**Background**

Small garages and tyre shops run impact wrenches, inflators and spray guns from one air line. They need a stationary, electrically driven piston air compressor with its own receiver. It stands in a corner of the workshop, looks after itself through the day and is serviced by the people who use it.

**Goals**

- Deliver at least 400 L/min of free air at 10 bar.
- Cover a burst of 500 L of free air between stopping and restarting, with the receiver never below 10 bar.
- Start and stop by itself, and restart while the receiver is still under pressure.
- Let the user drain the water and check the oil each day without tools and without removing a guard.
- Let a mechanic replace worn valves on site without removing the cylinders.

**Constraints**

- Volume: 1,000 a year.
- Price: middle of the market. It must undercut industrial machines, but it is bought to last.
- Supply: a 230 V, 60 Hz three-phase outlet with a 16 A breaker.
- Air line: G1/2 connection on the long side. The line and its fittings are rated for 16 bar, which must never be exceeded.
- Floor space: 1,150 mm long and 800 mm deep at most, at any setting of the machine, not counting the loose mains cord.
- Height: it stands under a fixed shelf 1,500 mm above the floor.
- Mass: 300 kg at most, the limit of the lifting gear used for delivery.
- Environment: indoors, 5 to 40 °C, dusty air, condensate inside the receiver.
- Standards: receiver inspection openings to ASME VIII; openings over moving parts to ISO 13857.

The designer's answer:

## What the air demand fixes

The receiver works between 10 bar, where the pump restarts, and 12.1 bar, where it stops. A 500 L burst over that 2.1 bar band needs 500 / 2.1 = 238 L. I choose 295 L, which gives 620 L.

A piston pump of this size delivers about three quarters of its swept volume, so 400 L/min asks for at least 533 L/min swept.

The load cases are:

- Receiver: 13.8 bar, where its safety valve lifts.
- First stage: 5 bar, its relief valve's setting. On a 120 mm piston that is 5.7 kN.
- Second stage: 15 bar, its relief valve's setting. On a 63 mm piston that is 4.7 kN.

## One stage or two

Compressing to 12.1 bar in one stage heats 20 °C air to 293 × 13^0.286 = 610 K, about 340 °C, before wall cooling. That cokes the oil on the valves. With two stages and air cooled to 80 °C between them, the same sum gives about 235 °C.

Equal pressure ratios need √13 = 3.6 per stage. Bores of 120 and 63 mm have an area ratio of 3.63.

## Where the receiver goes

| Layout, at the 238 L minimum | Result |
|---|---|
| Slim horizontal receiver, 500 mm diameter | About 1,350 mm long; the limit is 1,150 |
| Upright receiver, 660 mm, pump on top | 831 tank + 164 for drain and deck + 544 pump = 1,540 mm; the shelf is at 1,500. A 700 mm tank would just fit, but it stands the pump about 100 mm higher on a shorter base |
| Upright receiver, 500 mm, drive beside it | 500 + 839 = 1,339 mm long |
| Horizontal receiver, 660 mm, pump and motor above | Fits, even at 295 L |

The shell wall is 5 mm. Hoop stress is 1.38 × 325 / 5 = 90 MPa. An 8 mm wall would add about 55 kg and break the mass limit.

Two plugged 2 inch openings in the back serve for inspection. The G1/2 outlet is at mid height in front, and the drain cock is at the lowest line.

## Turning the pump slowly

A motor coupled directly at 1,750 rpm needs the stroke cut from 76 to about 31 mm for the same flow. The 1.5 mm gap above the piston then wastes 5% of the stroke instead of 2%. It also loses the large flywheel, whose spokes are the cooling fan.

Two B-section belts from a 178 mm pulley to a 420 mm flywheel give about 720 rpm. Swept volume is 0.86 L × 720 = 619 L/min. Mean shaft torque is 3,700 W / 75.4 rad/s = 49 N m.

The motor slides 30 mm inward to slip the belts on and 36 mm outward to tension them. Its four bolts hold the setting.

The flywheel sits on a 1:10 cone. Its M12 bolt at 60 N m pulls with 60 / (0.2 × 0.012) = 25 kN, so the cone carries 25 kN × 0.15 / (0.05 + 0.15) × 16 mm = 300 N m. The peak is 5.7 kN × 38 mm = 217 N m. A key backs it up.

## Valves that lift out

Each of the six valves is a cartridge: seat, 1 mm disc, spring and guard on one M4 screw. They drop into pockets in a plate between block and head, and the head clamps their rims. With the head off they lift out, and the cylinders stay bolted down.

## Restarting against a full receiver

A check valve holds the receiver's air. When the pressure switch opens, it vents the discharge tube and sends air to three unloaders on the head, which push the inlet discs open. The motor then starts against emptied tubes, and its load builds up as they fill.

## Cooling between the stages

Air leaves the first stage through a header into 18 mm copper tube, bent round the front of the pump. Four legs carry aluminium fins over 1.2 m in total, in the flywheel's draught.

## Materials and processes at 1,000 a year

| Pieces | Material | Process | What it asks of the shape |
|---|---|---|---|
| Shell | P355GH | Laser cut, rolled, welded | Seam clear of the sockets |
| Dished ends | P355GH | Pressed from a round blank | Generous knuckle, no holes |
| Saddle, feet, brackets, motor shield | S235 | Laser cut, bent | One bend radius per piece |
| Guard | DC01 sheet | Laser cut, bent or rolled, welded | Lip on the rim to weld through |
| Crankcase, block, plate, head, header, covers | Cast iron | Sand cast, machined | Draft, stock on joint faces |
| Flywheel, pulley | Cast iron | Sand cast, turned, broached | Drafted rims |
| Crankshaft | Ductile iron | Cast, turned, ground | Webs sloped for draft |
| Rods, caps, large piston | Aluminium A356 | Sand cast, machined | Dowels locate each cap |
| Small piston | Cast iron | Sand cast, turned | Iron brings its weight near the large one's |
| Valve seats and guards | Stainless 420 | Turned, hardened | Flat sealing faces |
| Valve discs | Stainless 301 | Blanked, lapped | Plain ring |
| Cylinder, head and valve gaskets | Reinforced graphite sheet | Steel-rule die | Flat, 1 mm |
| Other gaskets | Card | Steel-rule die | Flat, 1 mm |
| Tubes | Copper | Cut, bent | Straight ends for fittings |

Bought parts include the motor, belts, 6207 bearings, shaft seal, piston rings, small-end bushes, filter, oil glass, breather, pressure switch, check and safety valves, fittings and fasteners.

## Order of assembly

1. Weld the sockets, backing rings, ends, feet and saddle to the shell.
2. Press the bearings on the crankshaft, pass it through the crankcase's end bore and bolt on the covers.
3. Fit rods, caps and pistons through the crankcase mouth, then lower the block over the rings.
4. Add valve plate, valves, unloader forks and head, then filter, header and intercooler.
5. Bolt the pump into weld nuts under the saddle, then fit the motor, with its shield under the two front bolts.
6. Fit switch, check valve and tubes, then the guard's back.
7. Fit flywheel, pulley and belts. Hang the guard's front on its four studs.

## Check against the brief

| Target | Verdict |
|---|---|
| 400 L/min free air | To be tested; 619 swept × 0.75 = about 460 |
| 500 L burst above 10 bar | Met: 295 × 2.1 = 620 L |
| Automatic, restarts under pressure | Provided for; starting to be tested |
| Daily drain and oil check | Drain: met, by a hand cock underneath. Oil: the glass is clear of the guard but faces the rear, so this is met only where the user can get behind the machine, and **missed** in a corner |
| Valves without removing cylinders | Met |
| 16 A outlet | Running: 3,700 / (1.73 × 230 × 0.7) = 13.3 A. Starting current against the breaker: at six to seven times that, 80 to 93 A, a type B trips, so the buyer must be asked for its type; to be tested |
| G1/2 on the long side; line below 16 bar | Met: receiver safety valve at 13.8 bar, fully open by 10% more, 15.2 bar; it must be bought to pass the pump's 619 L/min |
| 1,150 × 800 mm | Met: about 1,030 with the motor slid fully out; 726 over outlet and inspection plugs |
| Under 1,500 mm | Met: 1,368 |
| 300 kg | Estimated at 258; to be weighed |
| Inspection openings | Met: two of 2 inch, as UG-46 asks at this diameter |
| ISO 13857 | **Missed** at the crankshaft's hole in the guard's back: its gap of just over 4 mm asks for 10 mm, and the flywheel's hub is 9 mm away, so the hub must be 2 mm shorter there. Met elsewhere. Front: 6 mm slots ask for 10 mm; the nearest moving part is about 15 mm behind the face. Back: 6 mm vents ask for 10 mm; the flywheel's rim is 19 mm away, and its hub about 14 from the nearest vent. The motor shaft's slot, 41 mm wide, is covered by a shield 3 mm behind it, which laps its ends by at least 5 mm; a gap of up to 4 mm asks for 2 mm |
| 5 to 40 °C, dust, condensate | Dust: the intake has a paper filter. Cooling in a 40 °C room: to be tested. Condensate: drained daily, but the wall's rust allowance has to be worked out |
| 1,000 a year, middle price | Processes suit the volume; not costed, and service life not worked out |

The front guard's slots feed the fan. If they were 9 mm wide, the standard would ask for 80 mm behind them, but the flywheel's rim is 35 mm behind the face and its bolt head about 15 mm. I make them 6 mm wide, which asks for 10 mm. Each passes less air, so there are 174 of them, for the same open area as 116 of the wide ones.

At the back, I leave out the vents by the hub, which would be only about 10 mm from it. Behind the shaft's slot, the motor's end alone would leave a gap of up to 16 mm, which asks for 120 mm, and the pulley is just inside. A 3 mm steel shield under the motor's two front bolts moves with the motor and covers the slot at every setting.

The oil glass must move out beside the guard's right-hand end, where it is read from the front; its pipes to the crankcase have to be worked out.

Other weak spots:

- Card is doubtful at the second stage's hot outlet, so the cylinder, head and valve gaskets are reinforced graphite sheet. The head grips the valves' rims through it, so whether it settles enough to hold them is to be tested.
- The shell and ends are P355GH, to be bought as certified pressure-vessel plate, since S355 is only a structural grade. Approval of the vessel's wall and welds is still open.
- The crankpins meet their webs without fillets. They need them, and a fatigue sum.
- The counterweights cancel only part of the rocking couple. What the rest does to the machine on its feet has to be worked out.
- The intercooler has no drain. Its two low points must each get one.
- Belts are tensioned by pushing the motor, since there is no jack screw. One must be added.

Open points, not yet in the model that follows:

- Needed before the first run: approval of the receiver's wall and welds.
- Needed before release: oil glass, shorter flywheel hub, crankpin fillets, balance, intercooler drains, jack screw, cost and service life.

design.py (build123d, millimetres) builds the pieces and their assembly, and ends with product, the parts list, where each made piece names the folder of its shop programs. Its other words: bodies: what moves as one, the first standing still; joins: how the copies of a body hold; joints: a tree, each at 0 in the pose drawn; stops: copies that meet at the end of a range; loops: pins that close a linkage; couples: gears, screws, belts and cables; followers: pushed along until they touch; springs: their two ends; cables: drawn only; order: each copy with the way it comes from, and how far; show: about six seconds of the product at work; in_place: wound, tied or threaded where it sits; yearly: how many are made in a year; spec: the ratings, loads, sizes and flows of such a product; tolerances: datums, sizes and fits that matter, by piece. Part 1 of 3:

FILE: design.py
"""Two-stage belt-driven air compressor: 5 HP, 300 L, 12 bar."""
import math

from build123d import *


# Threads: (major diameter, pitch, tap drill)
M4, M6, M8, M10, M12, M20_FINE = (4, 0.7, 3.3), (6, 1, 5), (8, 1.25, 6.8), (10, 1.5, 8.5), (12, 1.75, 10.2), (20, 1.5, 18.5)
G1_8, G1_4, G1_2, G3_4, G2 = (9.73, 0.907, 8.8), (13.16, 1.337, 11.8), (20.96, 1.814, 19), (26.44, 1.814, 24.5), (59.61, 2.309, 57)  # ISO 228 pipe threads; the fittings' taper threads take sealant, and are drawn parallel
HEXAGONS = {6: (10, 4, 5.2), 8: (13, 5.3, 6.8), 10: (16, 6.4, 8.4), 12: (18, 7.5, 10.8)}  # across flats, head, nut
FLANGES = {6: (10, 14.2, 1.1, 6.6, 6), 8: (13, 18, 1.2, 8.1, 8), 10: (15, 21.8, 1.5, 9.2, 10)}  # DIN 6921, 6923: across flats, flange, its edge, head, nut
M6_CLEAR, M8_CLEAR, M10_CLEAR = 7, 9, 11
DRAFT, CAST_FILLET = 2, 3
GASKET = 1

# Receiver
TANK_R, TANK_Z, SHELL_L = 330, 427, 624
WALL = 5
END_SKIRT, CROWN_R, KNUCKLE_R = 24, 594, 114  # 2:1 dished ends
SEAM_ANGLE = 147  # from the top, toward the front
BIG_SOCKET, SMALL_SOCKET = (G1_2, 30, 40, 24), (G1_4, 20, 28, 17)  # thread, spigot, collar, height
SOCKET_PLAY = 0.3
OUTLET, DRAIN = (-197, 90), (256, 180)  # along the shell, angle from the top
INLET, CONTROL = (260, -20), (260, 0)  # clear of the girth weld and of each other
INSPECTION_SOCKET, INSPECTIONS = (G2, 72, 80, 24), [(-200, -90), (200, -90)]  # two plugged 2 inch openings, as ASME VIII UG-46 asks
BACKING_W, BACKING_T, BACKING_R = 30, 3, TANK_R - WALL - 0.2
FOOT_X, FOOT_W, FOOT_T, FOOT_BEND = 235, 80, 5, 5
SOLE_IN, SOLE_OUT, TAB_ANGLES, TAB_L = 231, 325, (22.5, 50), 40
ANCHOR_X, ANCHOR_Y, ANCHOR_L, ANCHOR_HEAD = -22, 278, 35, 2.5
DECK_Z, SADDLE_W, SADDLE_T, SADDLE_BEND = 824, 300, 5, 5
SADDLE_LEFT, SADDLE_NOSE, SADDLE_HEEL = -418, 38, -355
SADDLE_RIGHT = 200
NOTCH_W, NOTCH_H = 24, 13  # over the girth weld
HAND_HOLE = (-137, 763, 140, 56)  # x, z, length, height, in the far skirt
SKIRT_HOLES = [(-293, 802), (-215, 802)]  # x, z, in the far skirt
WELD_NUT = (17, 8, 12.5, 1.15)  # DIN 929 M10: across flats, height, hole, pilot
EARTH_STUD, CABLE_CLIP, CABLE_D, CLIP_BAND, CLIP_T, CLIP_W = (-110, 50), (150, 783), 11, 2, 0.8, 15
SKIRT_Z = TANK_Z + math.sqrt(TANK_R**2 - (SADDLE_W / 2 - SADDLE_T) ** 2)

# Drive: B-section belts 17 x 11 in ISO 4183 grooves
PUMP_X, CRANK_Z = 50, 998
FLYWHEEL_D, PULLEY_D, RIM_W, RIM_T, BELT_Y = 420, 178, 44, 24, -221
BELT_W, BELT_H, GROOVE_H, GROOVE_PITCH = 17, 11, 14, 19
GROOVE_ANGLES = {FLYWHEEL_D: 38, PULLEY_D: 34}
FLYWHEEL_HUB, PULLEY_HUB = (70, -32, 24), (60, -29, 41)  # diameter, from, to
FLYWHEEL_BORE, TAPER = 34.5, 1 / 10  # the large end of the hub's cone
KEY_W, KEY_H, KEY_L, KEY_SEAT, KEYWAY_TO = 10, 8, 45, 6, 19.5  # DIN 6885, parallel to the axis
SPOKES, SPOKE_W, SPOKE_H, WEB_T = 6, 48, 13, 12
SET_SCREW_Z, FLYWHEEL_WASHER = 33, (13, 50, 10)
MOTOR_X, MOTOR_Y, MOTOR_H, MOTOR_R = -275, -192, 114.3, 108  # NEMA 184T; y is the shaft's shoulder
MOTOR_SHAFT, MOTOR_KEY, MOTOR_KEY_TOP, MOTOR_KEYWAY_TO, MOTOR_FOOT_T = 28.58, 6.35, 17.1, 17.5, 10
MOTOR_HOLES = [(x, y) for x in (-95.25, 95.25) for y in (70, 209.7)]
MOTOR_SLIDE = (-36, 30)  # outward to tension the belts, inward to fit them
SLIDE_L, SLIDE_X = MOTOR_SLIDE[1] - MOTOR_SLIDE[0], MOTOR_X + sum(MOTOR_SLIDE) / 2
MOTOR_Z = DECK_Z + MOTOR_H

# Guard: x and y lie in its face, from the crankshaft's axis
GUARD_T, GUARD_R, GUARD_NOSE_R, GUARD_NOSE = 1.5, 261, 157, (-375, -47)
GUARD_BACK_Y, GUARD_DEPTH, GUARD_EDGE_R, GUARD_LIP = -181.5, 98, 4.5, 12
SLOT_L, SLOT_W, SLOT_FIRST, SLOT_PITCH, SLOT_LEAN = 50, 6, (-138, 198), (62.3, 12.5), 6.5  # ISO 13857 asks for 10 mm behind a 6 mm slot
SLOT_ROWS = [(1, 30), (0, 32), (0, 33), (1, 33), (4, 30), (10, 26)]  # first and last row of each column
VENT_W, VENT_PITCH, VENT_RADII, VENT_ROWS = 6, (58, 11), (65, 240), (-16, 19)  # the inner radius keeps the vents off the hub
SPACER_XS, SPACER_Z = (-240, -100, 185), 800
LUG_W, LUG_T, LUG_L, LUG_HOLE, LUG_X, LUG_ANGLES, CLINCH_HOLE = 24, 3, 30, 19, 110, (225, -25), 6
BRACKET_T, BRACKET_W, BRACKET_Y, BRACKET_H, STAY_W, STAY_HOLES, STAY_Z = 3, 116, -158, 48, 100, (-30, 30), 279
SHIELD_W, SHIELD_Y, SHIELD_TOP, SHIELD_HOLE = 184, 16.5, 62, 98  # y and z from the motor shaft's shoulder; the hole clears the motor's nose

# Pump: x and z from the crankshaft's axis
STROKE, ROD_L, LOW_BORE, HIGH_BORE, LOW_Y, HIGH_Y = 76, 155, 120, 63, 26, -74
CASE_Y, CASE_W, CASE_L, CASE_WALL, CASE_PAD, CASE_TOP = -18, 200, 240, 9, 7, 105
CASE_BASE, CASE_FOOT_W, CASE_FOOT_L, CASE_FOOT_T, FOOT_HOLE = DECK_Z - CRANK_Z, 272, 180, 20, 12
FOOT_SEAT = (148, 17, 80, 6)  # the bolts' seats: centre, height, and the cutter's diameter and width
CASE_MOUTH = (140, 212)
CASE_FEET = [(x, CASE_Y + y) for x in (-121, 121) for y in (-73, 73)]
OIL_PORTS = {"glass": (45, -115, G1_2), "drain": (-20, -156, G1_4)}
BREATHER_AT, BAFFLE, DRAIN_PIPE_L = (-108, CASE_Y, 20), (-79, 5, 44), 80  # the breather stands high on the side that the dippers move away from; the baffle's x, thickness and width
BREATHER_SEAT, BREATHER_THREAD, LOCK_NUT = (36, 2), 19, (27, 5)  # its boss is faced (diameter, depth) for a G1/2 lock nut (across flats, height)
COVER_D, COVER_T, COVER_SPIGOT, COVER_PCD, COVER_BOLTS, COVER_NOSE, COVER_BOSS = 180, 10, 140, 160, 6, 22, 92
COVER_Y = CASE_L / 2 + CASE_PAD + GASKET
JOURNAL, BEARING_D, BEARING_W, END_PLAY = 35, 72, 17, 0.8  # ball bearing 6207; the two gaskets settle by 0.2 of the end play
SEAL_D, SEAL_W, SEAL_Z, SHAFT_HOLE = 52, 7, 10, 40
CRANKPIN, CRANKPIN_PLAY, CRANKPIN_L, WEB_R, WEB_W, SHAFT_D = 40, 0.06, 30, (38, 29), 24, 44
WEIGHT_R, WEIGHT_W, WEIGHT_ARC, WEIGHT_SETBACK = 68, 29, 160, 3  # the counterweights pass through the covers' bores
SHOULDERS = (CASE_Y - COVER_Y + COVER_NOSE, CASE_Y + COVER_Y - COVER_NOSE)
CRANK_NECK, CRANK_NOSE, CRANK_TAIL = BELT_Y - FLYWHEEL_HUB[1], BELT_Y - FLYWHEEL_HUB[2] + 2, SHOULDERS[1] + BEARING_W
NOSE_THREAD, CENTRE_HOLE = 27, (5, 6)
BIG_END_R, BIG_END_W, BIG_END_H, ROD_BOLT_X, SMALL_END_R, SMALL_END_W, DIPPER_L = 28, 29.6, 22, 28, 17, 25, 95
BIG_END_X, SCREW_SEAT_X, SCREW_SEAT_R, OIL_HOLE, CAP_OIL_X = 37, 16, 4, 4, 11
DOWEL, DOWEL_DEPTH, DOWEL_PILOT, DOWEL_HOLES, SPLIT_RELIEF = (4, 12), 7, 3.6, (3.98, 4.02), (41, 2)  # reamed: tight in the rod, a push fit in the cap
DOWELS = [(-30, 0, 9.5), (30, 0, 9.5)]  # both on one side, so that the cap fits one way only
PIN_D, PIN_PLAY, PIN_BORE, BUSH_D = 20, 0.03, 11, 23
CLIP_GROOVE = (21, 1.1, 0.3)  # DIN 472: diameter, width; room at the pin's end
CROWN_Z, CROWN_T, PISTON_SKIRT, PISTON_BOSS = 38.5, 10, 24, 36
RINGS, RING_W, RING_PLAY = (29.5, 22.5, 15.5), 3, 0.04  # grooves' undersides above the pin; the lowest takes the oil ring
PISTONS = {LOW_BORE: (10, 5, 0.24), HIGH_BORE: (7.5, 3, 0.08)}  # wall, ring depth, play
BLOCK_H, BLOCK_WALL, BLOCK_FOOT, BLOCK_FLANGE, FIN_OUT, FIN_ZS = 126, 8, 13, 20, 16, (28, 44, 60, 76, 92)
LEAD_IN, SPOT_FACE, CASE_THREAD = 1.5, 20, 20
BLOCK_BOLTS = [(x, y) for x in (-86, 86) for y in (82, -62, -118)]
DECK_OUTLINE = [(0, 102), (72, 98), (76, -44), (63, -131), (0, -135)]  # right half of block, plate and head
HEAD_BOLTS = [(side * x, y) for x, y in ((56, 82), (60, -34), (48, -114)) for side in (-1, 1)]
PLATE_T, HEAD_H, HEAD_FLANGE, CHAMBER_H = 25, 48, 7, 36
BLOCK_Z = CASE_TOP + GASKET
PLATE_Z = BLOCK_Z + BLOCK_H + GASKET
HEAD_Z = PLATE_Z + PLATE_T + GASKET
INLETS, DELIVERIES = [(-25.5, 45), (25.5, 45), (24, -60)], [(-25.5, -5), (25.5, -5), (-24, -88)]
VALVE_D, VALVE_PLAY, PORT_D, SEAT_T, DISC_D, DISC_T, LIFT = 44, 0.3, 38, 7, 32, 1, 2
VALVE_NIP = 0.04  # by so much, and by what the head gasket settles, the head presses each valve into the gasket under it
VALVE_POCKET = SEAT_T + GASKET - VALVE_NIP
VALVE_ROOMS = [(PORT_D, 0), (PORT_D, 0), (PORT_D, 4.5), (30, 0), (30, 0), (30, 12)]  # under each valve: diameter, floor
TRANSFERS = [((17.5, -64), 22), ((-19, -85), 18)]  # the second stage's ports lie wholly over its bore
WAIST, FILTER_DUCT = 22, 30  # the head's rooms narrow between the valves, and leave it their rims to press on
SEAT_HOLES = (6, 10.5, 8)  # count, radius, diameter
CAGE_D, CAGE_H, CAGE_BOSS, CAGE_HOLE, CAGE_SINK, DISC_HOLE = 27, 11.5, 8, 4.2, 9.2, 8.3
VALVE_SPRING, FORK_SPRING = (12, 0.8, 7.5), (8, 1, 16)  # outside, wire, fitted length
VALVE_SPRING_POCKET, FORK_SPRING_POCKET, SEAT_RECESS, VALVE_EDGE = 13, 8.5, 1.5, 0.4
SUNK_SCREW = (8.96, 16, 2.5)  # ISO 10642 M4: head, length, key
FORK_D, FORK_Z, FORK_T, FORK_TRAVEL, PLUNGER_D, PLUNGER_TOP, O_RING_Z, FINGER = 30, 8, 6, 2.8, 14, 63, 55, (4, 20)
UNLOADER_AF, UNLOADER_HEX, UNLOADER_H, SEALING_RING = 28, 19.5, 29.5, (20.2, 26, 1.5)
UNLOADER_Z = HEAD_H + SEALING_RING[2]
EAR, EAR_SIZE, DUCT_W = (-119, -5), (64, 88), 52
EAR_SCREWS = [(EAR[0] + x, EAR[1] + y) for x in (-22, 22) for y in (-34, 34)]
PORT_Z, PORT_X, FILTER_PORT_Y, HIGH_IN_Y, HIGH_OUT_Y = 24, 70, 99, -56, -93
GAUGE_PORT = (-78, -32, 30)
HEADER_H, HEADER_R, HEADER_FLANGE, HEADER_PAD, HEADER_PORT, RELIEF_PORT = 62, 28, 20, 33, -42, -37
FILTER_D, FILTER_L, FILTER_Y = 156, 50, 148
FILTER_SEAT, FILTER_COLLAR = (33, 3), (32, 6)  # DIN 3852 G3/4: the spot face, and the collar that is tightened on it
FILTER_SEAT_Y = FILTER_PORT_Y - FILTER_SEAT[1]

# Tubes: copper, in compression fittings
BIG_TUBE, SMALL_TUBE = (18, 1, 36), (6, 1, 15)  # outside, wall, bend radius
FITTINGS = {18: (G1_2, 14, 27, 28, 42, 20), 6: (G1_8, 8, 14, 23, 21, 12)}  # thread, its length, hexagon, stem, arm, socket depth
STAND_OFF = 2  # a taper thread binds before its hexagon seats
COOLER_Y, COOLER_BOTTOM = -SADDLE_W / 2 - CLIP_BAND - BIG_TUBE[0] / 2, -200  # a U round the front cover, in the fan's draught
LEG_PITCH, RETURN_SOCKET = 54, 15  # a return bend leads on from the U to a hairpin
PACK_Z, PACK_FINS, PACK_FIN_T, PACK_PITCH = -160, 76, 0.3, 4
PACK = ([(-24, -15), (24, -15), (24, 15), (-24, 15)], [(0, 0)])  # outline and tubes
CORNER_PACK = ([(-24, -15), (78, -15), (78, 69), (30, 69), (30, 15), (-24, 15)], [(0, 0), (LEG_PITCH, 0), (LEG_PITCH, LEG_PITCH)])
PILOT_Z = HEAD_Z + UNLOADER_Z + UNLOADER_H + STAND_OFF + FITTINGS[6][3]
PILOT_X, UNION_Y, RELIEF_X, DISCHARGE_X = 68, -17, 114, 162
CHECK_H, SWITCH_NECK = 60, 80
SWITCH_PILOT, SWITCH_VENT, VENT_ARM = (-70, SWITCH_NECK + 2), (0, 40, SWITCH_NECK - 14), 36

UP, DOWN = (Align.CENTER, Align.CENTER, Align.MIN), (Align.CENTER, Align.CENTER, Align.MAX)
X, Y, Z = Vector(1, 0, 0), Vector(0, 1, 0), Vector(0, 0, 1)


def polar(r, degrees):
    return r * math.cos(math.radians(degrees)), r * math.sin(math.radians(degrees))


def slope(degrees):
    return math.tan(math.radians(degrees))


def facing(at, way):
    """A place whose z points along way."""
    return Plane(origin=at, z_dir=way).location


def revolved(*outline, arc=360):
    """A round body about z from its (radius, z) outline; a third number rounds that corner."""
    with BuildPart() as body:
        with BuildSketch(Plane.XZ) as section:
            Polygon(*[corner[:2] for corner in outline], align=None)
            for r, z, radius in (corner for corner in outline if len(corner) > 2):
                fillet(section.vertices().sort_by_distance((r, z))[0], radius)
        revolve(axis=Axis.Z, revolution_arc=arc)
    return body.part


def ring(inside, outside, height):
    return revolved((inside / 2, 0), (outside / 2, 0), (outside / 2, height), (inside / 2, height))


def peg(at, way, d, length):
    return Solid.make_cylinder(d / 2, length, Plane(origin=at, z_dir=way))


def hexagon(at, way, across, length):
    """A hexagon prism with its corners turned off."""
    corner, edge = across * 0.58, across * 0.045
    with BuildPart() as body:
        with BuildSketch():
            RegularPolygon(across / 2, 6, major_radius=False)
        extrude(amount=length)
        add(revolved((0, 0), (across * 0.49, 0), (corner, edge), (corner, length - edge), (across * 0.49, length), (0, length)), mode=Mode.INTERSECT)
    return facing(at, way) * body.part


def drilled(at, way, d, depth):
    """A blind hole that ends in the drill's point."""
    return facing(at, way) * revolved((0, 0), (d / 2, 0), (d / 2, depth), (0, depth + 0.3 * d))


def tapped(at, way, thread, depth):
    """A blind thread, drilled three pitches deeper."""
    d, pitch, drill = thread
    floor = depth + 3 * pitch
    return facing(at, way) * revolved((0, 0), (d / 2, 0), (d / 2, depth), (drill / 2, depth), (drill / 2, floor), (0, floor + 0.3 * drill))


def route(corners, radius):
    """The centre line through corners, each bent at radius."""
    corners, edges = [Vector(c) for c in corners], []
    here = corners[0]
    for before, corner, after in zip(corners, corners[1:], corners[2:]):
        into, out = (corner - before).normalized(), (after - corner).normalized()
        back = radius * slope(into.get_angle(out) / 2)
        if (corner - into * back - here).length > 0.01:
            edges.append(Edge.make_line(here, corner - into * back))
        here = corner + out * back
        edges.append(Edge.make_tangent_arc(corner - into * back, into, here))
    return Wire([*edges, Edge.make_line(here, corners[-1])])


def strap(corners, width, thickness, radius):
    """Sheet, centred on x, bent along its middle line of (y, z) corners."""
    path = route([(0, *c) for c in corners], radius + thickness / 2)
    with BuildPart() as body:
        with BuildSketch(Plane(origin=path @ 0, x_dir=X, z_dir=path % 0)):
            Rectangle(width, thickness)
        sweep(path=path)
    return body.part


def bent_tube(corners, d, wall, radius):
    path = route(corners, radius)
    with BuildPart() as tube:
        with BuildSketch(Plane(origin=path @ 0, z_dir=path % 0)):
            Circle(d / 2)
            Circle(d / 2 - wall, mode=Mode.SUBTRACT)
        sweep(path=path)
    return tube.part


def pad(at, length, width, radius, height):
    """A drafted block with round corners, standing on z = 0."""
    with BuildPart() as body:
        with BuildSketch():
            with Locations(at):
                RectangleRounded(length, width, radius)
        extrude(amount=height, taper=DRAFT)
    return body.part


def mirrored(half):
    """A whole outline from its right half, which runs from the top of the middle line to its bottom."""
    return [(-x, y) for x, y in half] + half[-2:0:-1]


# ---------------------------------------------------------------- receiver
SOCKETS = [(OUTLET, BIG_SOCKET), (INLET, BIG_SOCKET), (CONTROL, BIG_SOCKET), (DRAIN, SMALL_SOCKET), *[(place, INSPECTION_SOCKET) for place in INSPECTIONS]]


def on_shell(x, angle):
    return Rot(angle, 0, 0) * Pos(x, 0, TANK_R)


def make_shell():
    with BuildPart() as shell:
        with BuildSketch(Plane.YZ.rotated((SEAM_ANGLE + 90, 0, 0))):
            Circle(TANK_R)
            Circle(TANK_R - WALL, mode=Mode.SUBTRACT)
        extrude(amount=SHELL_L / 2, both=True)
        for place, socket in SOCKETS:
            with Locations(on_shell(*place)):
                Cylinder(socket[1] / 2 + SOCKET_PLAY, 4 * WALL, mode=Mode.SUBTRACT)
    return shell.part


def dish(inset):
    """The solid dome of a dished end, inset from its outer skin."""
    crown, knuckle, centre = CROWN_R - inset, KNUCKLE_R - inset, TANK_R - KNUCKLE_R
    angle = math.degrees(math.acos(centre / (CROWN_R - KNUCKLE_R)))
    blend = Vector(centre, END_SKIRT) + Vector(polar(knuckle, angle))
    top = END_SKIRT - centre * slope(angle) + crown
    with BuildPart() as dome:
        with BuildSketch(Plane.XZ):
            with BuildLine():
                Polyline((0, top), (0, 0), (TANK_R - inset, 0), (TANK_R - inset, END_SKIRT))
                RadiusArc((TANK_R - inset, END_SKIRT), blend, -knuckle)
                RadiusArc(blend, (0, top), -crown)
            make_face()
        revolve(axis=Axis.Z)
    return dome.part


def make_dished_end():
    with BuildPart() as end:
        add(dish(0))
        add(dish(WALL), mode=Mode.SUBTRACT)
    return end.part


def make_backing_ring():  # pilots a dished end on the shell and carries the girth weld's root
    with BuildPart() as backing:
        Cylinder(BACKING_R, BACKING_W)
        Hole(BACKING_R - BACKING_T)
    return backing.part


def socket_outline(spigot, collar, height):
    """(radius, z) from the mouth down to the collar, which lies on the shell."""
    return [(spigot / 2, height), (spigot / 2 + 1, height - 1), (spigot / 2 + 1, 9), (collar / 2, 4)]


def make_socket(thread, spigot, collar, height):
    with BuildPart() as socket:
        add(revolved((0, height), *socket_outline(spigot, collar, height), (collar / 2, 0), (spigot / 2, 0), (spigot / 2, -WALL), (0, -WALL)))
        Cylinder(thread[0] / 2, 3 * height, mode=Mode.SUBTRACT)
    return socket.part


def foot_tab(angle):
    """The two ends of a tab that lies on the shell, angle from its lowest line."""
    down, out = polar(TANK_R + FOOT_T / 2, angle)
    dy, dz = polar(TAB_L / 2, angle)
    return (out - dy, TANK_Z - down - dz), (out + dy, TANK_Z - down + dz)


FOOT_LINE = [*foot_tab(TAB_ANGLES[0]), (SOLE_IN, ANCHOR_HEAD + FOOT_T / 2), (SOLE_OUT, ANCHOR_HEAD + FOOT_T / 2), *foot_tab(TAB_ANGLES[1])]


def make_foot():
    with BuildPart() as foot:
        add(strap(FOOT_LINE, FOOT_W, FOOT_T, FOOT_BEND))
        with BuildSketch():
            with Locations((0, ANCHOR_Y)):
                SlotCenterToCenter(-2 * ANCHOR_X, 12)
        extrude(amount=2 * FOOT_T, mode=Mode.SUBTRACT)
    return foot.part


SKIRT_OUTLINE = [(SADDLE_LEFT, DECK_Z - SADDLE_NOSE), (SADDLE_HEEL, SKIRT_Z), *[(-SHELL_L / 2 + side * NOTCH_W / 2, SKIRT_Z + z) for side, z in
                 ((-1, 0), (-1, NOTCH_H), (1, NOTCH_H), (1, 0))], (SADDLE_RIGHT, SKIRT_Z)]

def clip_reach(d):
    """From a pipe clip's screw to the middle of its loop."""
    return d / 2 + CLIP_BAND + 9


COOLER_CLIP = (PUMP_X, CRANK_Z + COOLER_BOTTOM - clip_reach(BIG_TUBE[0]))
SADDLE_LINE = [(side * (SADDLE_W - SADDLE_T) / 2, z) for side in (-1, 1) for z in (DECK_Z - SADDLE_T / 2, SKIRT_Z)[::side]]

def make_saddle():
    with BuildPart() as saddle:
        add(strap(SADDLE_LINE, SHELL_L * 2, SADDLE_T, SADDLE_BEND))
        with BuildSketch(Plane.XZ):
            Polygon(*SKIRT_OUTLINE, (SADDLE_RIGHT, DECK_Z + 1), (SADDLE_LEFT, DECK_Z + 1), align=None)
        extrude(amount=SADDLE_W, both=True, mode=Mode.INTERSECT)
        with BuildSketch(Plane.XZ):
            with Locations(HAND_HOLE[:2]):
                SlotOverall(*HAND_HOLE[2:])
            with Locations(*SKIRT_HOLES):
                Circle(2.5)
            with Locations(CABLE_CLIP):
                Circle(M6_CLEAR / 2)
        extrude(amount=-SADDLE_W, mode=Mode.SUBTRACT)
        with BuildSketch(Plane.XZ):
            with Locations(*[(x, SPACER_Z) for x in SPACER_XS]):
                Circle(5)  # guard bolts
            with Locations(COOLER_CLIP):
                Circle(4)
        extrude(amount=SADDLE_W, mode=Mode.SUBTRACT)
        with BuildSketch(Plane.XY.offset(DECK_Z)):
            with Locations(*[(SLIDE_X + x, MOTOR_Y + y) for x, y in MOTOR_HOLES]):
                SlotCenterToCenter(SLIDE_L, M10_CLEAR)  # the motor slides here
            with Locations(EARTH_STUD):
                Circle(M6_CLEAR / 2)
            with Locations(*[(PUMP_X + x, y) for x, y in CASE_FEET]):
                Circle(WELD_NUT[2] / 2)
        extrude(amount=-SADDLE_T, mode=Mode.SUBTRACT)
    return saddle.part


# ---------------------------------------------------------------- guard
def tangents(r0, centre, r1):
    """The two straight runs, upper then lower, from a circle r0 at the origin to a circle r1 on its left."""
    way, spread = math.degrees(math.atan2(centre[1], centre[0])), math.degrees(math.acos((r0 - r1) / math.hypot(*centre)))
    return [(Vector(polar(r0, a)), Vector(centre) + Vector(polar(r1, a))) for a in (way - spread, way + spread)]


def teardrop(r0, centre, r1):
    (a, b), (d, c) = tangents(r0, centre, r1)
    way = Vector(centre).normalized()
    with BuildSketch() as outline:
        with BuildLine():
            Line(a, b)
            ThreePointArc(b, Vector(centre) + way * r1, c)
            Line(c, d)
            ThreePointArc(d, -way * r0, a)
        make_face()
    return outline.sketch


def guard_outline(inset):
    return teardrop(GUARD_R - inset, GUARD_NOSE, GUARD_NOSE_R - inset)


RUNS = tangents(GUARD_R, GUARD_NOSE, GUARD_NOSE_R)
RUN_L, NOSE_ARC = (RUNS[0][1] - RUNS[0][0]).length, RUNS[0][0].get_angle(RUNS[1][0])
RUN_AT = [Plane(origin=(a + b) / 2, x_dir=(b - a) * way, z_dir=Z).location for (a, b), way in zip(RUNS, (1, -1))]  # x along the rim, y inward
NOSE_AT, BOW_AT = (Plane(origin=centre, x_dir=a, z_dir=Z).location for centre, (a, b) in zip((GUARD_NOSE, (0, 0)), RUNS))
LUGS = [*[RUN_AT[0] * Pos(side * LUG_X, GUARD_T) for side in (-1, 1)],  # two on the upper run, one on each round end, where a socket reaches their nuts
        *[Pos(*centre) * Rot(0, 0, angle + 90) * Pos(0, -math.sqrt((r - GUARD_T) ** 2 - (LUG_W / 2) ** 2))
          for centre, r, angle in zip((GUARD_NOSE, (0, 0)), (GUARD_NOSE_R, GUARD_R), LUG_ANGLES)]]
RUN_LINE = [(GUARD_T / 2, 0), (GUARD_T / 2, GUARD_DEPTH - GUARD_T / 2), (GUARD_LIP, GUARD_DEPTH - GUARD_T / 2)]


def make_guard_run():  # a straight of the rim; its lip lies over the face
    return strap(RUN_LINE, RUN_L, GUARD_T, GUARD_EDGE_R - GUARD_T)


def make_guard_bow(r, arc):  # a round end of the rim
    under = GUARD_DEPTH - GUARD_T
    return revolved((r, 0), (r, GUARD_DEPTH, GUARD_EDGE_R), (r - GUARD_LIP, GUARD_DEPTH), (r - GUARD_LIP, under),
                    (r - GUARD_T, under, GUARD_EDGE_R - GUARD_T), (r - GUARD_T, 0), arc=arc)


def make_guard_face():
    zs = [(column, SLOT_FIRST[1] - row * SLOT_PITCH[1]) for column, (first, last) in enumerate(SLOT_ROWS) for row in range(first, last + 1)]
    with BuildPart() as face:
        with BuildSketch():
            add(guard_outline(GUARD_EDGE_R))
            with Locations(*[(SLOT_FIRST[0] + column * SLOT_PITCH[0] + z * slope(SLOT_LEAN), z) for column, z in zs]):
                RectangleRounded(SLOT_L, SLOT_W, 2, mode=Mode.SUBTRACT)
        extrude(amount=GUARD_T)
    return face.part


def make_guard_back():
    vents = [(column * VENT_PITCH[0], row * VENT_PITCH[1]) for column in range(-3, 4) for row in range(VENT_ROWS[0], VENT_ROWS[1] + 1)]
    with BuildPart() as back:
        with BuildSketch():
            add(guard_outline(GUARD_T + 0.5))
            Circle(JOURNAL / 2 + 4, mode=Mode.SUBTRACT)
            with Locations((SLIDE_X - PUMP_X, MOTOR_Z - CRANK_Z)):
                SlotCenterToCenter(SLIDE_L, 41, mode=Mode.SUBTRACT)
            with Locations(*[(x, z) for x, z in vents if math.hypot(x, z) > VENT_RADII[0] and math.hypot(abs(x) + SLOT_L / 2, z) < VENT_RADII[1]]):
                SlotOverall(SLOT_L, VENT_W, mode=Mode.SUBTRACT)  # lets the fan's draught through to the intercooler and the cylinders
            with Locations(*[(x - PUMP_X, SPACER_Z - CRANK_Z) for x in SPACER_XS]):
                Circle(5, mode=Mode.SUBTRACT)
            with Locations(*[lug * Pos(0, LUG_HOLE) for lug in LUGS]):
                Circle(4, mode=Mode.SUBTRACT)
        extrude(amount=GUARD_T)
    return back.part


LUG_LINE = [(LUG_L, LUG_T / 2), (LUG_T / 2, LUG_T / 2), (LUG_T / 2, LUG_L - 6)]
BRACKET_LINE = [(HEAD_BOLTS[-1][1] + 12, BRACKET_T / 2), (BRACKET_Y + BRACKET_T / 2, BRACKET_T / 2), (BRACKET_Y + BRACKET_T / 2, BRACKET_T - BRACKET_H)]
STAY_LINE = [(y, STAY_Z + z) for y, zs in ((BRACKET_Y - BRACKET_T / 2, (18, -26)), (GUARD_BACK_Y + GUARD_T + BRACKET_T / 2, (-26, -56))) for z in zs]


def make_guard_lug():
    with BuildPart() as lug:
        add(strap(LUG_LINE, LUG_W, LUG_T, LUG_T))
        add(peg((0, LUG_HOLE, 0), Z, CLINCH_HOLE, LUG_T), mode=Mode.SUBTRACT)
    return lug.part


def make_head_bracket():
    with BuildPart() as bracket:
        add(strap(BRACKET_LINE, BRACKET_W + 8, BRACKET_T, BRACKET_T))
        add([peg((x, y, 0), Z, M10_CLEAR, BRACKET_T) for x, y in HEAD_BOLTS[-2:]], mode=Mode.SUBTRACT)
        add([peg((x, BRACKET_Y, STAY_Z - HEAD_Z - HEAD_H), Y, 10, BRACKET_T) for x in STAY_HOLES], mode=Mode.SUBTRACT)
    return bracket.part


def make_guard_stay():
    with BuildPart() as stay:
        add(strap(STAY_LINE, STAY_W, BRACKET_T, BRACKET_T))
        with BuildSketch(Plane.XZ.offset(-BRACKET_Y)):
            with Locations(*[(x, STAY_Z) for x in STAY_HOLES]):
                SlotOverall(26, 9)
        extrude(amount=BRACKET_T, mode=Mode.SUBTRACT)
    return stay.part


# ---------------------------------------------------------------- belt drive
def groove(d, z):
    """(depth, z) corners of a belt groove in the wheel of diameter d."""
    floor = BELT_W / 2 - GROOVE_H * slope(GROOVE_ANGLES[d] / 2)
    return [(0, z - BELT_W / 2), (GROOVE_H, z - floor), (GROOVE_H, z + floor), (0, z + BELT_W / 2)]


def rim_inside(d, half):
    """The drafted inside of a rim, from +half to -half."""
    return [(d / 2 - RIM_T + abs(z) * slope(DRAFT), z) for z in (half, 0, -half)]


def grooved_rim(d):
    grooves = [(d / 2 - depth, z) for side in (-1, 1) for depth, z in groove(d, side * GROOVE_PITCH / 2)]
    return revolved((d / 2, -RIM_W / 2), *grooves, (d / 2, RIM_W / 2), *rim_inside(d, RIM_W / 2))


def hub(d, start, end):
    return revolved((0, start), *[(d / 2 - abs(z) * slope(DRAFT), z) for z in (start, 0, end)], (0, end))


def fan_spokes():
    """Turning anticlockwise, seen from the guard, they blow at the pump."""
    half, inner = SPOKE_W / 2, FLYWHEEL_HUB[0] / 2 - 14
    with BuildPart() as spoke:
        with BuildSketch(Plane.YZ.offset(inner)):
            Polygon((-half, 0), (1 - half, -SPOKE_H), (6 - half, -SPOKE_H), (half, 0), (half - 1, SPOKE_H), (half - 6, SPOKE_H), align=None)
        extrude(amount=FLYWHEEL_D / 2 - RIM_T + 3 - inner)
    return [Rot(0, 0, 30 + k * 360 / SPOKES) * spoke.part for k in range(SPOKES)]


def cone(depth):
    """The radius of the flywheel's seat, depth from the hub's inner end."""
    return (FLYWHEEL_BORE - TAPER * depth) / 2


FLYWHEEL_SEAT = [(cone(z - FLYWHEEL_HUB[1]), z) for z in (FLYWHEEL_HUB[1], FLYWHEEL_HUB[2] + 1)]


def make_flywheel():
    with BuildPart() as wheel:
        add(grooved_rim(FLYWHEEL_D))
        add([hub(*FLYWHEEL_HUB), *fan_spokes()])
        add(revolved(*FLYWHEEL_SEAT, *[(0, z) for r, z in FLYWHEEL_SEAT[::-1]]), mode=Mode.SUBTRACT)
        Box(KEYWAY_TO, KEY_W, 2 * RIM_W, align=(Align.MIN, Align.CENTER, Align.CENTER), mode=Mode.SUBTRACT)
    return wheel.part


def pulley_web():
    """The disc between hub and rim, filleted into both."""
    inner, outer = PULLEY_HUB[0] / 2 - 1, PULLEY_D / 2 - RIM_T + 1
    face = [(inner, 15), (inner, WEB_T / 2, 5), (outer, WEB_T / 2, 5), (outer, 15)]
    return revolved((0, 15), *face, (outer + 1, 0), *[(r, -z, *radius) for r, z, *radius in face[::-1]], (0, -15))


def make_motor_pulley():
    with BuildPart() as pulley:
        add([grooved_rim(PULLEY_D), hub(*PULLEY_HUB), pulley_web()])
        Cylinder(MOTOR_SHAFT / 2 + 0.01, 2 * RIM_W, mode=Mode.SUBTRACT)
        Box(MOTOR_KEYWAY_TO, MOTOR_KEY, 2 * RIM_W, align=(Align.MIN, Align.CENTER, Align.CENTER), mode=Mode.SUBTRACT)
        add(peg((0, 0, SET_SCREW_Z), X, M8[0], PULLEY_HUB[0] / 2), mode=Mode.SUBTRACT)
    return pulley.part


def make_flywheel_washer():
    return ring(*FLYWHEEL_WASHER)


def make_belt():
    centre = (MOTOR_X - PUMP_X, MOTOR_Z - CRANK_Z)
    path = teardrop(FLYWHEEL_D / 2, centre, PULLEY_D / 2).wire()
    a, b = tangents(FLYWHEEL_D / 2, centre, PULLEY_D / 2)[0]
    low = BELT_W / 2 - BELT_H * slope(GROOVE_ANGLES[FLYWHEEL_D] / 2)
    with BuildPart() as belt:
        with BuildSketch(Plane(origin=a, x_dir=a, z_dir=b - a)):
            Polygon((0, -BELT_W / 2), (0, BELT_W / 2), (-BELT_H, low), (-BELT_H, -low), align=None)
        sweep(path=path)
    return belt.part


MOTOR_GLAND, MOTOR_EARTH = (-132, 196, -20), (102, 160, -90)


def make_motor_frame():
    """Origin at the shaft's shoulder; the frame lies along +y."""
    with BuildPart() as motor:
        add(facing((0, 0, 0), Y) * revolved((0, 14), (45, 14), (52, 24), (92, 28), (100, 38), (100, 50), (94, 50), (94, 226), (0, 226)))
        with BuildSketch(Plane.XZ.offset(-50)):
            with PolarLocations(MOTOR_R - 10, 36):
                Rectangle(20, 4)
        extrude(amount=-176)  # cooling fins
        with BuildPart() as cowl:
            add(peg((0, 226, 0), Y, 2 * MOTOR_R - 6, 84))
            fillet(cowl.edges().group_by(Axis.Y)[-1], 44)
            with BuildSketch(Plane.XZ.offset(-310)):
                with PolarLocations(40, 16):
                    SlotOverall(36, 6)
            extrude(amount=4, mode=Mode.SUBTRACT)  # air grille
        with Locations(*[(side * 87, 139, -MOTOR_H) for side in (-1, 1)]):
            Box(46, 174, MOTOR_FOOT_T, align=UP)
        with Locations(*[(side * 72, 139, -MOTOR_H) for side in (-1, 1)]):
            Box(14, 150, 56, align=UP)
        with Locations(*[(side * 86, 139, -MOTOR_H) for side in (-1, 1)]):
            Box(22, 70, 60, align=UP)
        add([peg((x, y, -MOTOR_H), Z, 10.5, MOTOR_FOOT_T) for x, y in MOTOR_HOLES], mode=Mode.SUBTRACT)
        with BuildPart() as box:  # terminal box
            with Locations((-152, 118, 3)):
                Box(124, 124, 116)
            fillet(box.edges().filter_by(Axis.X) + box.edges().group_by(Axis.X)[0], 13)
        with BuildSketch(Plane(origin=(-188, 118, 3), x_dir=Y, z_dir=(-1, 0, slope(20)))) as lid:
            RectangleRounded(134, 132, 12)
        extrude(amount=5, both=True)  # the lid's slanted flange
        for at in [lid.workplanes[0].from_local_coords((u, v)) for u in (-56, 56) for v in (-55, 55)]:
            add(peg(at, lid.workplanes[0].z_dir, 20, 40).moved(Pos(lid.workplanes[0].z_dir * 5)), mode=Mode.SUBTRACT)
            add(peg(at, lid.workplanes[0].z_dir, 10, 9))  # lid screws
        add([hexagon(MOTOR_GLAND, -Y, 22, 18), hexagon(MOTOR_EARTH, -X, 10, 6)])
        with Locations(Location((0, 140, MOTOR_R + 36), (0, 90, 0))):
            Torus(20, 5)  # lifting eye
        add(peg((0, 140, 90), Z, 26, 34))
        add(peg((0, 0, 0), Y, 35.1, 61), mode=Mode.SUBTRACT)
    return motor.part


def make_motor_shield():
    """Origin as the motor's; bolted on its front feet, it slides with them and covers the shaft's slot in the guard's back."""
    sole = MOTOR_FOOT_T - MOTOR_H
    with BuildPart() as shield:
        add(strap([(36, sole + BRACKET_T / 2), (SHIELD_Y, sole + BRACKET_T / 2), (SHIELD_Y, SHIELD_TOP)], SHIELD_W, BRACKET_T, BRACKET_T))
        with Locations(*[(side * 94.5, 52, sole) for side in (-1, 1)]):
            Box(27, 60, BRACKET_T, align=UP)  # ears under the bolts
        add([peg((x, y, sole), Z, M10_CLEAR, BRACKET_T) for x, y in MOTOR_HOLES[::2]], mode=Mode.SUBTRACT)
        add(peg((0, 0, 0), Y, SHIELD_HOLE, 2 * SHIELD_Y), mode=Mode.SUBTRACT)
    return shield.part


def make_motor_shaft():
    with BuildPart() as shaft:
        add(revolved((0, -60), (17.5, -60), (17.5, 0), (MOTOR_SHAFT / 2, 0), (MOTOR_SHAFT / 2, 69), (MOTOR_SHAFT / 2 - 1, 70), (0, 70)))
        with Locations((0, 0, 42)):
            Box(MOTOR_KEY_TOP, MOTOR_KEY, 52, align=(Align.MIN, Align.CENTER, Align.CENTER))
    return shaft.part


# ---------------------------------------------------------------- crankcase and running gear
CASE_MIDDLE = Plane.XZ.offset(-CASE_Y)  # the casting's parting
COVER_HOLES = [polar(COVER_PCD / 2, k * 360 / COVER_BOLTS) for k in range(COVER_BOLTS)]


def crankcase_body(stock=0):
    """The outside as cast; the top and the sole get their draft in the machining stock."""
    half, foot, sole, ledge = CASE_W / 2 + 1, CASE_FOOT_W / 2, CASE_BASE - 4, CASE_BASE + CASE_FOOT_T
    with BuildPart() as body:
        with BuildSketch(CASE_MIDDLE):
            Polygon(*mirrored([(0, CASE_TOP + 4), (half, CASE_TOP + 4), (half, sole), (0, sole)]), align=None)
        extrude(amount=CASE_L / 2, both=True, taper=1)
        with BuildSketch(CASE_MIDDLE) as feet:
            Polygon(*mirrored([(0, 0), (half, 0), (half, ledge), (foot, ledge), (foot, sole), (0, sole)]), align=None)
            fillet(feet.vertices().group_by(Axis.Y)[1], 4)
        extrude(amount=CASE_FOOT_L / 2, both=True, taper=1)
        for side in (-1, 1):
            with BuildSketch(Plane(origin=(0, CASE_Y + side * CASE_L / 2, 0), x_dir=X, z_dir=Y * side)):
                Circle(COVER_D / 2 + 1)
                if side > 0:
                    with Locations(*[(x, -z) for x, z, thread in OIL_PORTS.values()]):
                        Circle(17)
            extrude(amount=CASE_PAD + stock, taper=5)
        fillet([e for e in body.edges().filter_by(GeomType.CIRCLE) if abs(abs(e.center().Y - CASE_Y) - CASE_L / 2) < 0.1 and e.radius > 10], CAST_FILLET)
        add(facing(BREATHER_AT, X) * revolved((0, 0), (17, 0.5), (19, 12), (0, 12)))
    return body.part


def crankcase_room(reach=0):
    """The inside, with the mouth under the cylinders."""
    half, mouth = CASE_W / 2 - CASE_WALL, CASE_MOUTH[0] / 2
    with BuildPart() as room:
        with BuildSketch(CASE_MIDDLE) as section:
            Polygon(*mirrored([(0, CASE_TOP - 12), (mouth - 1, CASE_TOP - 12), (mouth - 1, 70), (half, 36), (half, CASE_BASE + 11), (0, CASE_BASE + 11)]), align=None)
            fillet(section.vertices().group_by(Axis.Y)[0], 16)
        extrude(amount=CASE_L / 2 - CASE_WALL, both=True)
        fillet(room.edges().group_by(Axis.Y)[0] + room.edges().group_by(Axis.Y)[-1], 4)
        with BuildSketch(Plane.XY.offset(60)):
            with Locations((0, CASE_Y)):
                RectangleRounded(*CASE_MOUTH, 14)
        extrude(amount=CASE_TOP + reach - 60)
        with BuildSketch(Plane.YZ.offset(BAFFLE[0])):  # hangs in front of the breather's port
            with Locations((CASE_Y, BREATHER_AT[2] + 20)):
                RectangleRounded(BAFFLE[2], 80, 6)
        extrude(amount=BAFFLE[1], mode=Mode.SUBTRACT)
    return room.part


def make_crankcase():
    rear = CASE_Y + CASE_L / 2 + CASE_PAD
    with BuildPart() as case:
        add(crankcase_body())
        split(bisect_by=Plane.XY.offset(CASE_TOP), keep=Keep.BOTTOM)
        split(bisect_by=Plane.XY.offset(CASE_BASE), keep=Keep.TOP)
        add(crankcase_room(), mode=Mode.SUBTRACT)
        add(peg((0, rear, 0), -Y, COVER_SPIGOT, 2 * CASE_L), mode=Mode.SUBTRACT)
        for side in (-1, 1):
            add([peg((x, CASE_Y + side * (rear - CASE_Y), z), Y * -side, M8[0], CASE_THREAD) for x, z in COVER_HOLES], mode=Mode.SUBTRACT)
        add([peg((x, rear, z), -Y, thread[0], CASE_THREAD) for x, z, thread in OIL_PORTS.values()], mode=Mode.SUBTRACT)
        add([tapped((x, y, CASE_TOP), -Z, M10, CASE_THREAD) for x, y in BLOCK_BOLTS], mode=Mode.SUBTRACT)
        add([peg(BREATHER_AT, X, G1_2[0], CASE_THREAD), peg(BREATHER_AT, X, *BREATHER_SEAT)], mode=Mode.SUBTRACT)
        add([peg((x, y, CASE_BASE), Z, FOOT_HOLE, CASE_FOOT_T) for x, y in CASE_FEET], mode=Mode.SUBTRACT)
        add([peg((math.copysign(FOOT_SEAT[0], x), y, CASE_BASE + FOOT_SEAT[1]), Z, *FOOT_SEAT[2:]) for x, y in CASE_FEET], mode=Mode.SUBTRACT)
    return case.part


def cover_outline(front):
    """(radius, z) of a bearing cover, z outward from its gasket face; the front one has the seal's seat and the shaft's hole."""
    seat = BEARING_W - COVER_NOSE + (0 if front else END_PLAY)
    nose, spigot = COVER_BOSS / 2 - 4, COVER_SPIGOT / 2 - 0.05
    middle = [(SEAL_D / 2 + 1, 0), (SEAL_D / 2, 3), (SEAL_D / 2, SEAL_Z + SEAL_W), (SHAFT_HOLE / 2, SEAL_Z + SEAL_W), (SHAFT_HOLE / 2, COVER_NOSE)] if front else [(0, 0), (0, COVER_NOSE)]
    return [(BEARING_D / 2 + 1, -COVER_NOSE), (BEARING_D / 2, 1 - COVER_NOSE), (BEARING_D / 2, seat), (32, seat), (32, 0), *middle,
            (nose, COVER_NOSE), (nose + 6, COVER_T), (COVER_D / 2, COVER_T), (COVER_D / 2, 0), (spigot, 0), (spigot, -7),
            (COVER_SPIGOT / 2 - 1, -8), (COVER_BOSS / 2 + 4, -8, 4), (COVER_BOSS / 2, -COVER_NOSE)]


def make_cover(front):
    with BuildPart() as cover:
        add(revolved(*cover_outline(front)))
        add([peg((x, y, 0), Z, M8_CLEAR, COVER_T) for x, y in COVER_HOLES], mode=Mode.SUBTRACT)
    return cover.part

def make_cover_gasket():
    with BuildPart() as gasket:
        add(ring(COVER_SPIGOT + 1, COVER_D, GASKET))
        add([peg((x, y, 0), Z, M8_CLEAR, GASKET) for x, y in COVER_HOLES], mode=Mode.SUBTRACT)
    return gasket.part


THROWS = [(STROKE / 2, LOW_Y), (-STROKE / 2, HIGH_Y)]
KEY_Y = (CRANK_NECK + CRANK_NOSE) / 2

def crank_web(x, y, side, stock=0):
    """The web on one side of the crankpin at x, y; an outer web has a counterweight, which stands back from the rod. The faces slope, for draft."""
    outline, outer, lean = teardrop(WEB_R[0], (-STROKE / 2, 0), WEB_R[1]), x * side > 0, STROKE * slope(1.5)
    width = WEIGHT_W if outer else WEB_W
    with BuildPart() as web:
        if outer:
            with BuildSketch() as weight:
                Polygon((0, 0), polar(2 * WEIGHT_R, -WEIGHT_ARC / 2), (2 * WEIGHT_R, 0), polar(2 * WEIGHT_R, WEIGHT_ARC / 2), align=None)
                Circle(WEIGHT_R, mode=Mode.INTERSECT)
                add(outline)
                fillet([v for v in weight.vertices() if v.X > 0 and abs(v.Y) > 1], 6)
            extrude(amount=width)
            with BuildSketch(Plane.YZ):
                Polygon(*mirrored([(0, WEIGHT_SETBACK), (STROKE, WEIGHT_SETBACK + lean), (STROKE, -1), (0, -1)]), align=None)
            extrude(amount=STROKE, both=True, mode=Mode.SUBTRACT)
        extrude(Pos(0, 0, -stock) * outline, width + stock, Z)
        with BuildSketch(Plane.YZ):
            Polygon(*mirrored([(0, width), (STROKE, width - lean), (STROKE, -stock), (0, -stock)]), align=None)
        extrude(amount=STROKE, both=True, mode=Mode.INTERSECT)
    return Plane(origin=(0, y + side * CRANKPIN_L / 2, 0), x_dir=X if x < 0 else -X, z_dir=Y * side).location * web.part


def shaft_ends():
    """(radius, y) of the front and the rear end, each from its tip to its bearing's shoulder; the flywheel's cone runs out into the seal's land."""
    front, rear = SHOULDERS
    seat, land, tip = JOURNAL / 2 + 0.005, JOURNAL / 2 - 0.02, cone(CRANK_NECK - CRANK_NOSE - 1)
    return ([(tip - 1, CRANK_NOSE), (tip, CRANK_NOSE + 1), (land, CRANK_NECK + (2 * land - FLYWHEEL_BORE) / TAPER),
             (land, front - BEARING_W - 1), (seat, front - BEARING_W), (seat, front), (SHAFT_D / 2, front)],
            [(seat - 1, CRANK_TAIL), (seat, CRANK_TAIL - 1), (seat, rear), (SHAFT_D / 2, rear)])


def make_crankshaft():
    front, rear = shaft_ends()
    with BuildPart() as shaft:
        add(facing((0, 0, 0), Y) * revolved((0, CRANK_NOSE), *front, *rear[::-1], (0, CRANK_TAIL)))
        for x, y in THROWS:
            add(peg((0, y - CRANKPIN_L / 2, 0), Y, SHAFT_D + 1, CRANKPIN_L), mode=Mode.SUBTRACT)
            add([crank_web(x, y, -1), crank_web(x, y, 1), peg((x, y - CRANKPIN_L / 2, 0), Y, CRANKPIN - CRANKPIN_PLAY, CRANKPIN_L)])
        with BuildSketch(Plane.YZ.offset(FLYWHEEL_BORE / 2 - KEY_SEAT)):
            with Locations((KEY_Y, 0)):
                SlotOverall(KEY_L, KEY_W)
        extrude(amount=KEY_H, mode=Mode.SUBTRACT)
        add([tapped((0, CRANK_NOSE, 0), Y, M12, NOSE_THREAD), drilled((0, CRANK_TAIL, 0), -Y, *CENTRE_HOLE)], mode=Mode.SUBTRACT)
    return shaft.part


def big_end(half, stock):
    """Half a big end with its bolt bosses, on the +y side; stock lies on its joint face and its bolt seats."""
    with BuildPart() as end:
        with BuildSketch():
            Circle(BIG_END_R)
            Rectangle(2 * BIG_END_X, 2 * (BIG_END_H + 2))
            split(bisect_by=Plane.XZ.offset(stock), keep=Keep.BOTTOM)
        extrude(amount=half, both=True, taper=DRAFT)
    return end.part


def rod_body(stock=0):
    with BuildPart() as rod:
        with BuildSketch():
            Polygon((-14, 24), (14, 24), (10, ROD_L - 12), (-10, ROD_L - 12), align=None)
        extrude(amount=9, both=True, taper=5)
        for side in (-1, 1):  # I section
            with BuildSketch(Plane(origin=(0, 0, side * 9), x_dir=Y, z_dir=Z * -side)):
                with Locations((ROD_L / 2 + 6, 0)):
                    SlotOverall(ROD_L - 60, 11)
            extrude(amount=5, taper=15, mode=Mode.SUBTRACT)
            fillet([e for e in rod.edges(Select.LAST) if abs(e.center().Z) < 5], CAST_FILLET)
        with BuildSketch():
            with Locations((0, ROD_L)):
                Circle(SMALL_END_R)
        extrude(amount=SMALL_END_W / 2 + stock, both=True, taper=DRAFT)
        add(big_end(BIG_END_W / 2 + stock, 3))
    return rod.part


def joint_cuts(dowel_hole, depth):
    """The dowels' holes in a big end's joint face, and the relief that keeps the split's edges off the crankpin."""
    return [*[peg(at, Y, dowel_hole, depth) for at in DOWELS], *[drilled(at, Y, DOWEL_PILOT, depth + 1.5) for at in DOWELS],
            Solid.make_box(*SPLIT_RELIEF, BIG_END_W, Plane(origin=(-SPLIT_RELIEF[0] / 2, 0, -BIG_END_W / 2)))]


def make_connecting_rod():
    with BuildPart() as rod:
        add(rod_body())
        split(bisect_by=Plane.XZ, keep=Keep.BOTTOM)
        Cylinder(CRANKPIN / 2, BIG_END_W, mode=Mode.SUBTRACT)
        with Locations((0, ROD_L)):
            Cylinder(BUSH_D / 2, SMALL_END_W, mode=Mode.SUBTRACT)
        with BuildSketch():
            with Locations(*[(side * (SCREW_SEAT_X + 16), BIG_END_H + 10) for side in (-1, 1)]):
                RectangleRounded(32, 20, SCREW_SEAT_R)  # screw seats
        extrude(amount=BIG_END_W, both=True, mode=Mode.SUBTRACT)
        add([peg((side * ROD_BOLT_X, 0, 0), Y, M8_CLEAR, BIG_END_H) for side in (-1, 1)], mode=Mode.SUBTRACT)
        add(joint_cuts(DOWEL_HOLES[0], DOWEL_DEPTH), mode=Mode.SUBTRACT)
        add(drilled((0, ROD_L + SMALL_END_R, 0), -Y, OIL_HOLE, SMALL_END_R - 8), mode=Mode.SUBTRACT)
    return rod.part


def cap_body(stock=0):
    with BuildPart() as cap:
        with BuildSketch():
            Polygon((-7, BIG_END_R - 4), (7, BIG_END_R - 4), (3, DIPPER_L), (-3, DIPPER_L), align=None)
        extrude(amount=3, both=True, taper=5)  # oil dipper
        add(big_end(BIG_END_W / 2 + stock, 3))
    return cap.part


def make_rod_cap():
    with BuildPart() as cap:
        add(cap_body())
        split(bisect_by=Plane.XZ, keep=Keep.BOTTOM)
        Cylinder(CRANKPIN / 2, BIG_END_W, mode=Mode.SUBTRACT)
        add([peg((side * ROD_BOLT_X, 0, 0), Y, M8[0], BIG_END_H + 3) for side in (-1, 1)], mode=Mode.SUBTRACT)
        add(joint_cuts(DOWEL_HOLES[1], DOWEL_DEPTH), mode=Mode.SUBTRACT)
        add([peg((side * CAP_OIL_X, 0, 0), Y, OIL_HOLE, BIG_END_R) for side in (-1, 1)], mode=Mode.SUBTRACT)  # lead the dipper's oil to the crankpin
    return cap.part


def pin_length(bore):
    return bore - 14


def piston_room(bore):
    """The hollow between the pin's bosses."""
    with BuildPart() as room:
        with BuildSketch(Plane.XY.offset(-PISTON_SKIRT - 3)):
            Circle(bore / 2 - PISTONS[bore][0])
            with Locations((0, 0.76 * bore), (0, -0.76 * bore)):
                RectangleRounded(PISTON_BOSS, bore, 4, mode=Mode.SUBTRACT)
        extrude(amount=PISTON_SKIRT + 3 + CROWN_Z - CROWN_T, taper=DRAFT)
        fillet(room.edges().filter_by_position(Axis.Z, -20, 20).sort_by(lambda e: abs(e.center().Y))[-4:], 3.5)
        fillet(room.edges().group_by(Axis.Z)[-1], CAST_FILLET)
    return room.part


def piston_outline(bore):
    """(radius, z) from the skirt up to the crown; z = 0 is the pin's axis."""
    wall, depth, play = PISTONS[bore]
    skirt, land, root, belt = (bore - play) / 2, bore / 2 - 0.3, bore / 2 - depth - 0.3, RINGS[-1] - 2
    grooves = [p for z in RINGS[::-1] for p in ((land, z), (root, z), (root, z + RING_W + RING_PLAY), (land, z + RING_W + RING_PLAY))]
    return [(skirt - 1, -PISTON_SKIRT), (skirt, 1 - PISTON_SKIRT), (skirt, belt - 1), (land, belt), *grooves, (land, CROWN_Z - 0.5), (land - 0.5, CROWN_Z)]


def make_piston(bore):
    with BuildPart() as piston:
        add(revolved((0, -PISTON_SKIRT), *piston_outline(bore), (0, CROWN_Z)))
        add(piston_room(bore), mode=Mode.SUBTRACT)
        add(peg((0, -bore, 0), Y, PIN_D + 0.01, 2 * bore), mode=Mode.SUBTRACT)
        add([peg(Y * side * (pin_length(bore) / 2 + CLIP_GROOVE[2]), Y * side, *CLIP_GROOVE[:2]) for side in (-1, 1)], mode=Mode.SUBTRACT)
        add(peg((-bore, 0, RINGS[-1] + RING_W / 2), X, 2.5, 2 * bore), mode=Mode.SUBTRACT)  # drains the oil ring
    return piston.part


def make_piston_pin(bore):
    with BuildPart() as pin:
        Cylinder((PIN_D - PIN_PLAY) / 2, pin_length(bore))
        chamfer(pin.edges().filter_by(GeomType.CIRCLE), 0.5)
        Cylinder(PIN_BORE / 2, bore, mode=Mode.SUBTRACT)
    return pin.part


def make_piston_ring(bore):  # as it sits in the bore, without its gap and the oil ring's slots
    return ring(bore - 2 * PISTONS[bore][1], bore - 0.04, RING_W - 0.02)


# ---------------------------------------------------------------- cylinders, valves and head
CYLINDERS = [(LOW_Y, LOW_BORE), (HIGH_Y, HIGH_BORE)]
BLOCK_FOOT_OUTLINE = [(0, 103), (99, 99), (99, -135), (0, -139)]


def deck_face(ear):
    """The outline of the joint faces above the cylinders, with or without the ear for the intercooler."""
    with BuildSketch() as outline:
        Polygon(*mirrored(DECK_OUTLINE), align=None)
        fillet([v for v in outline.vertices() if abs(v.X) > 1], 14)
        if ear:
            with Locations(EAR):
                RectangleRounded(*EAR_SIZE, 10)
                Rectangle(-EAR[0], DUCT_W + 10, align=(Align.MIN, Align.CENTER))
    return outline.sketch
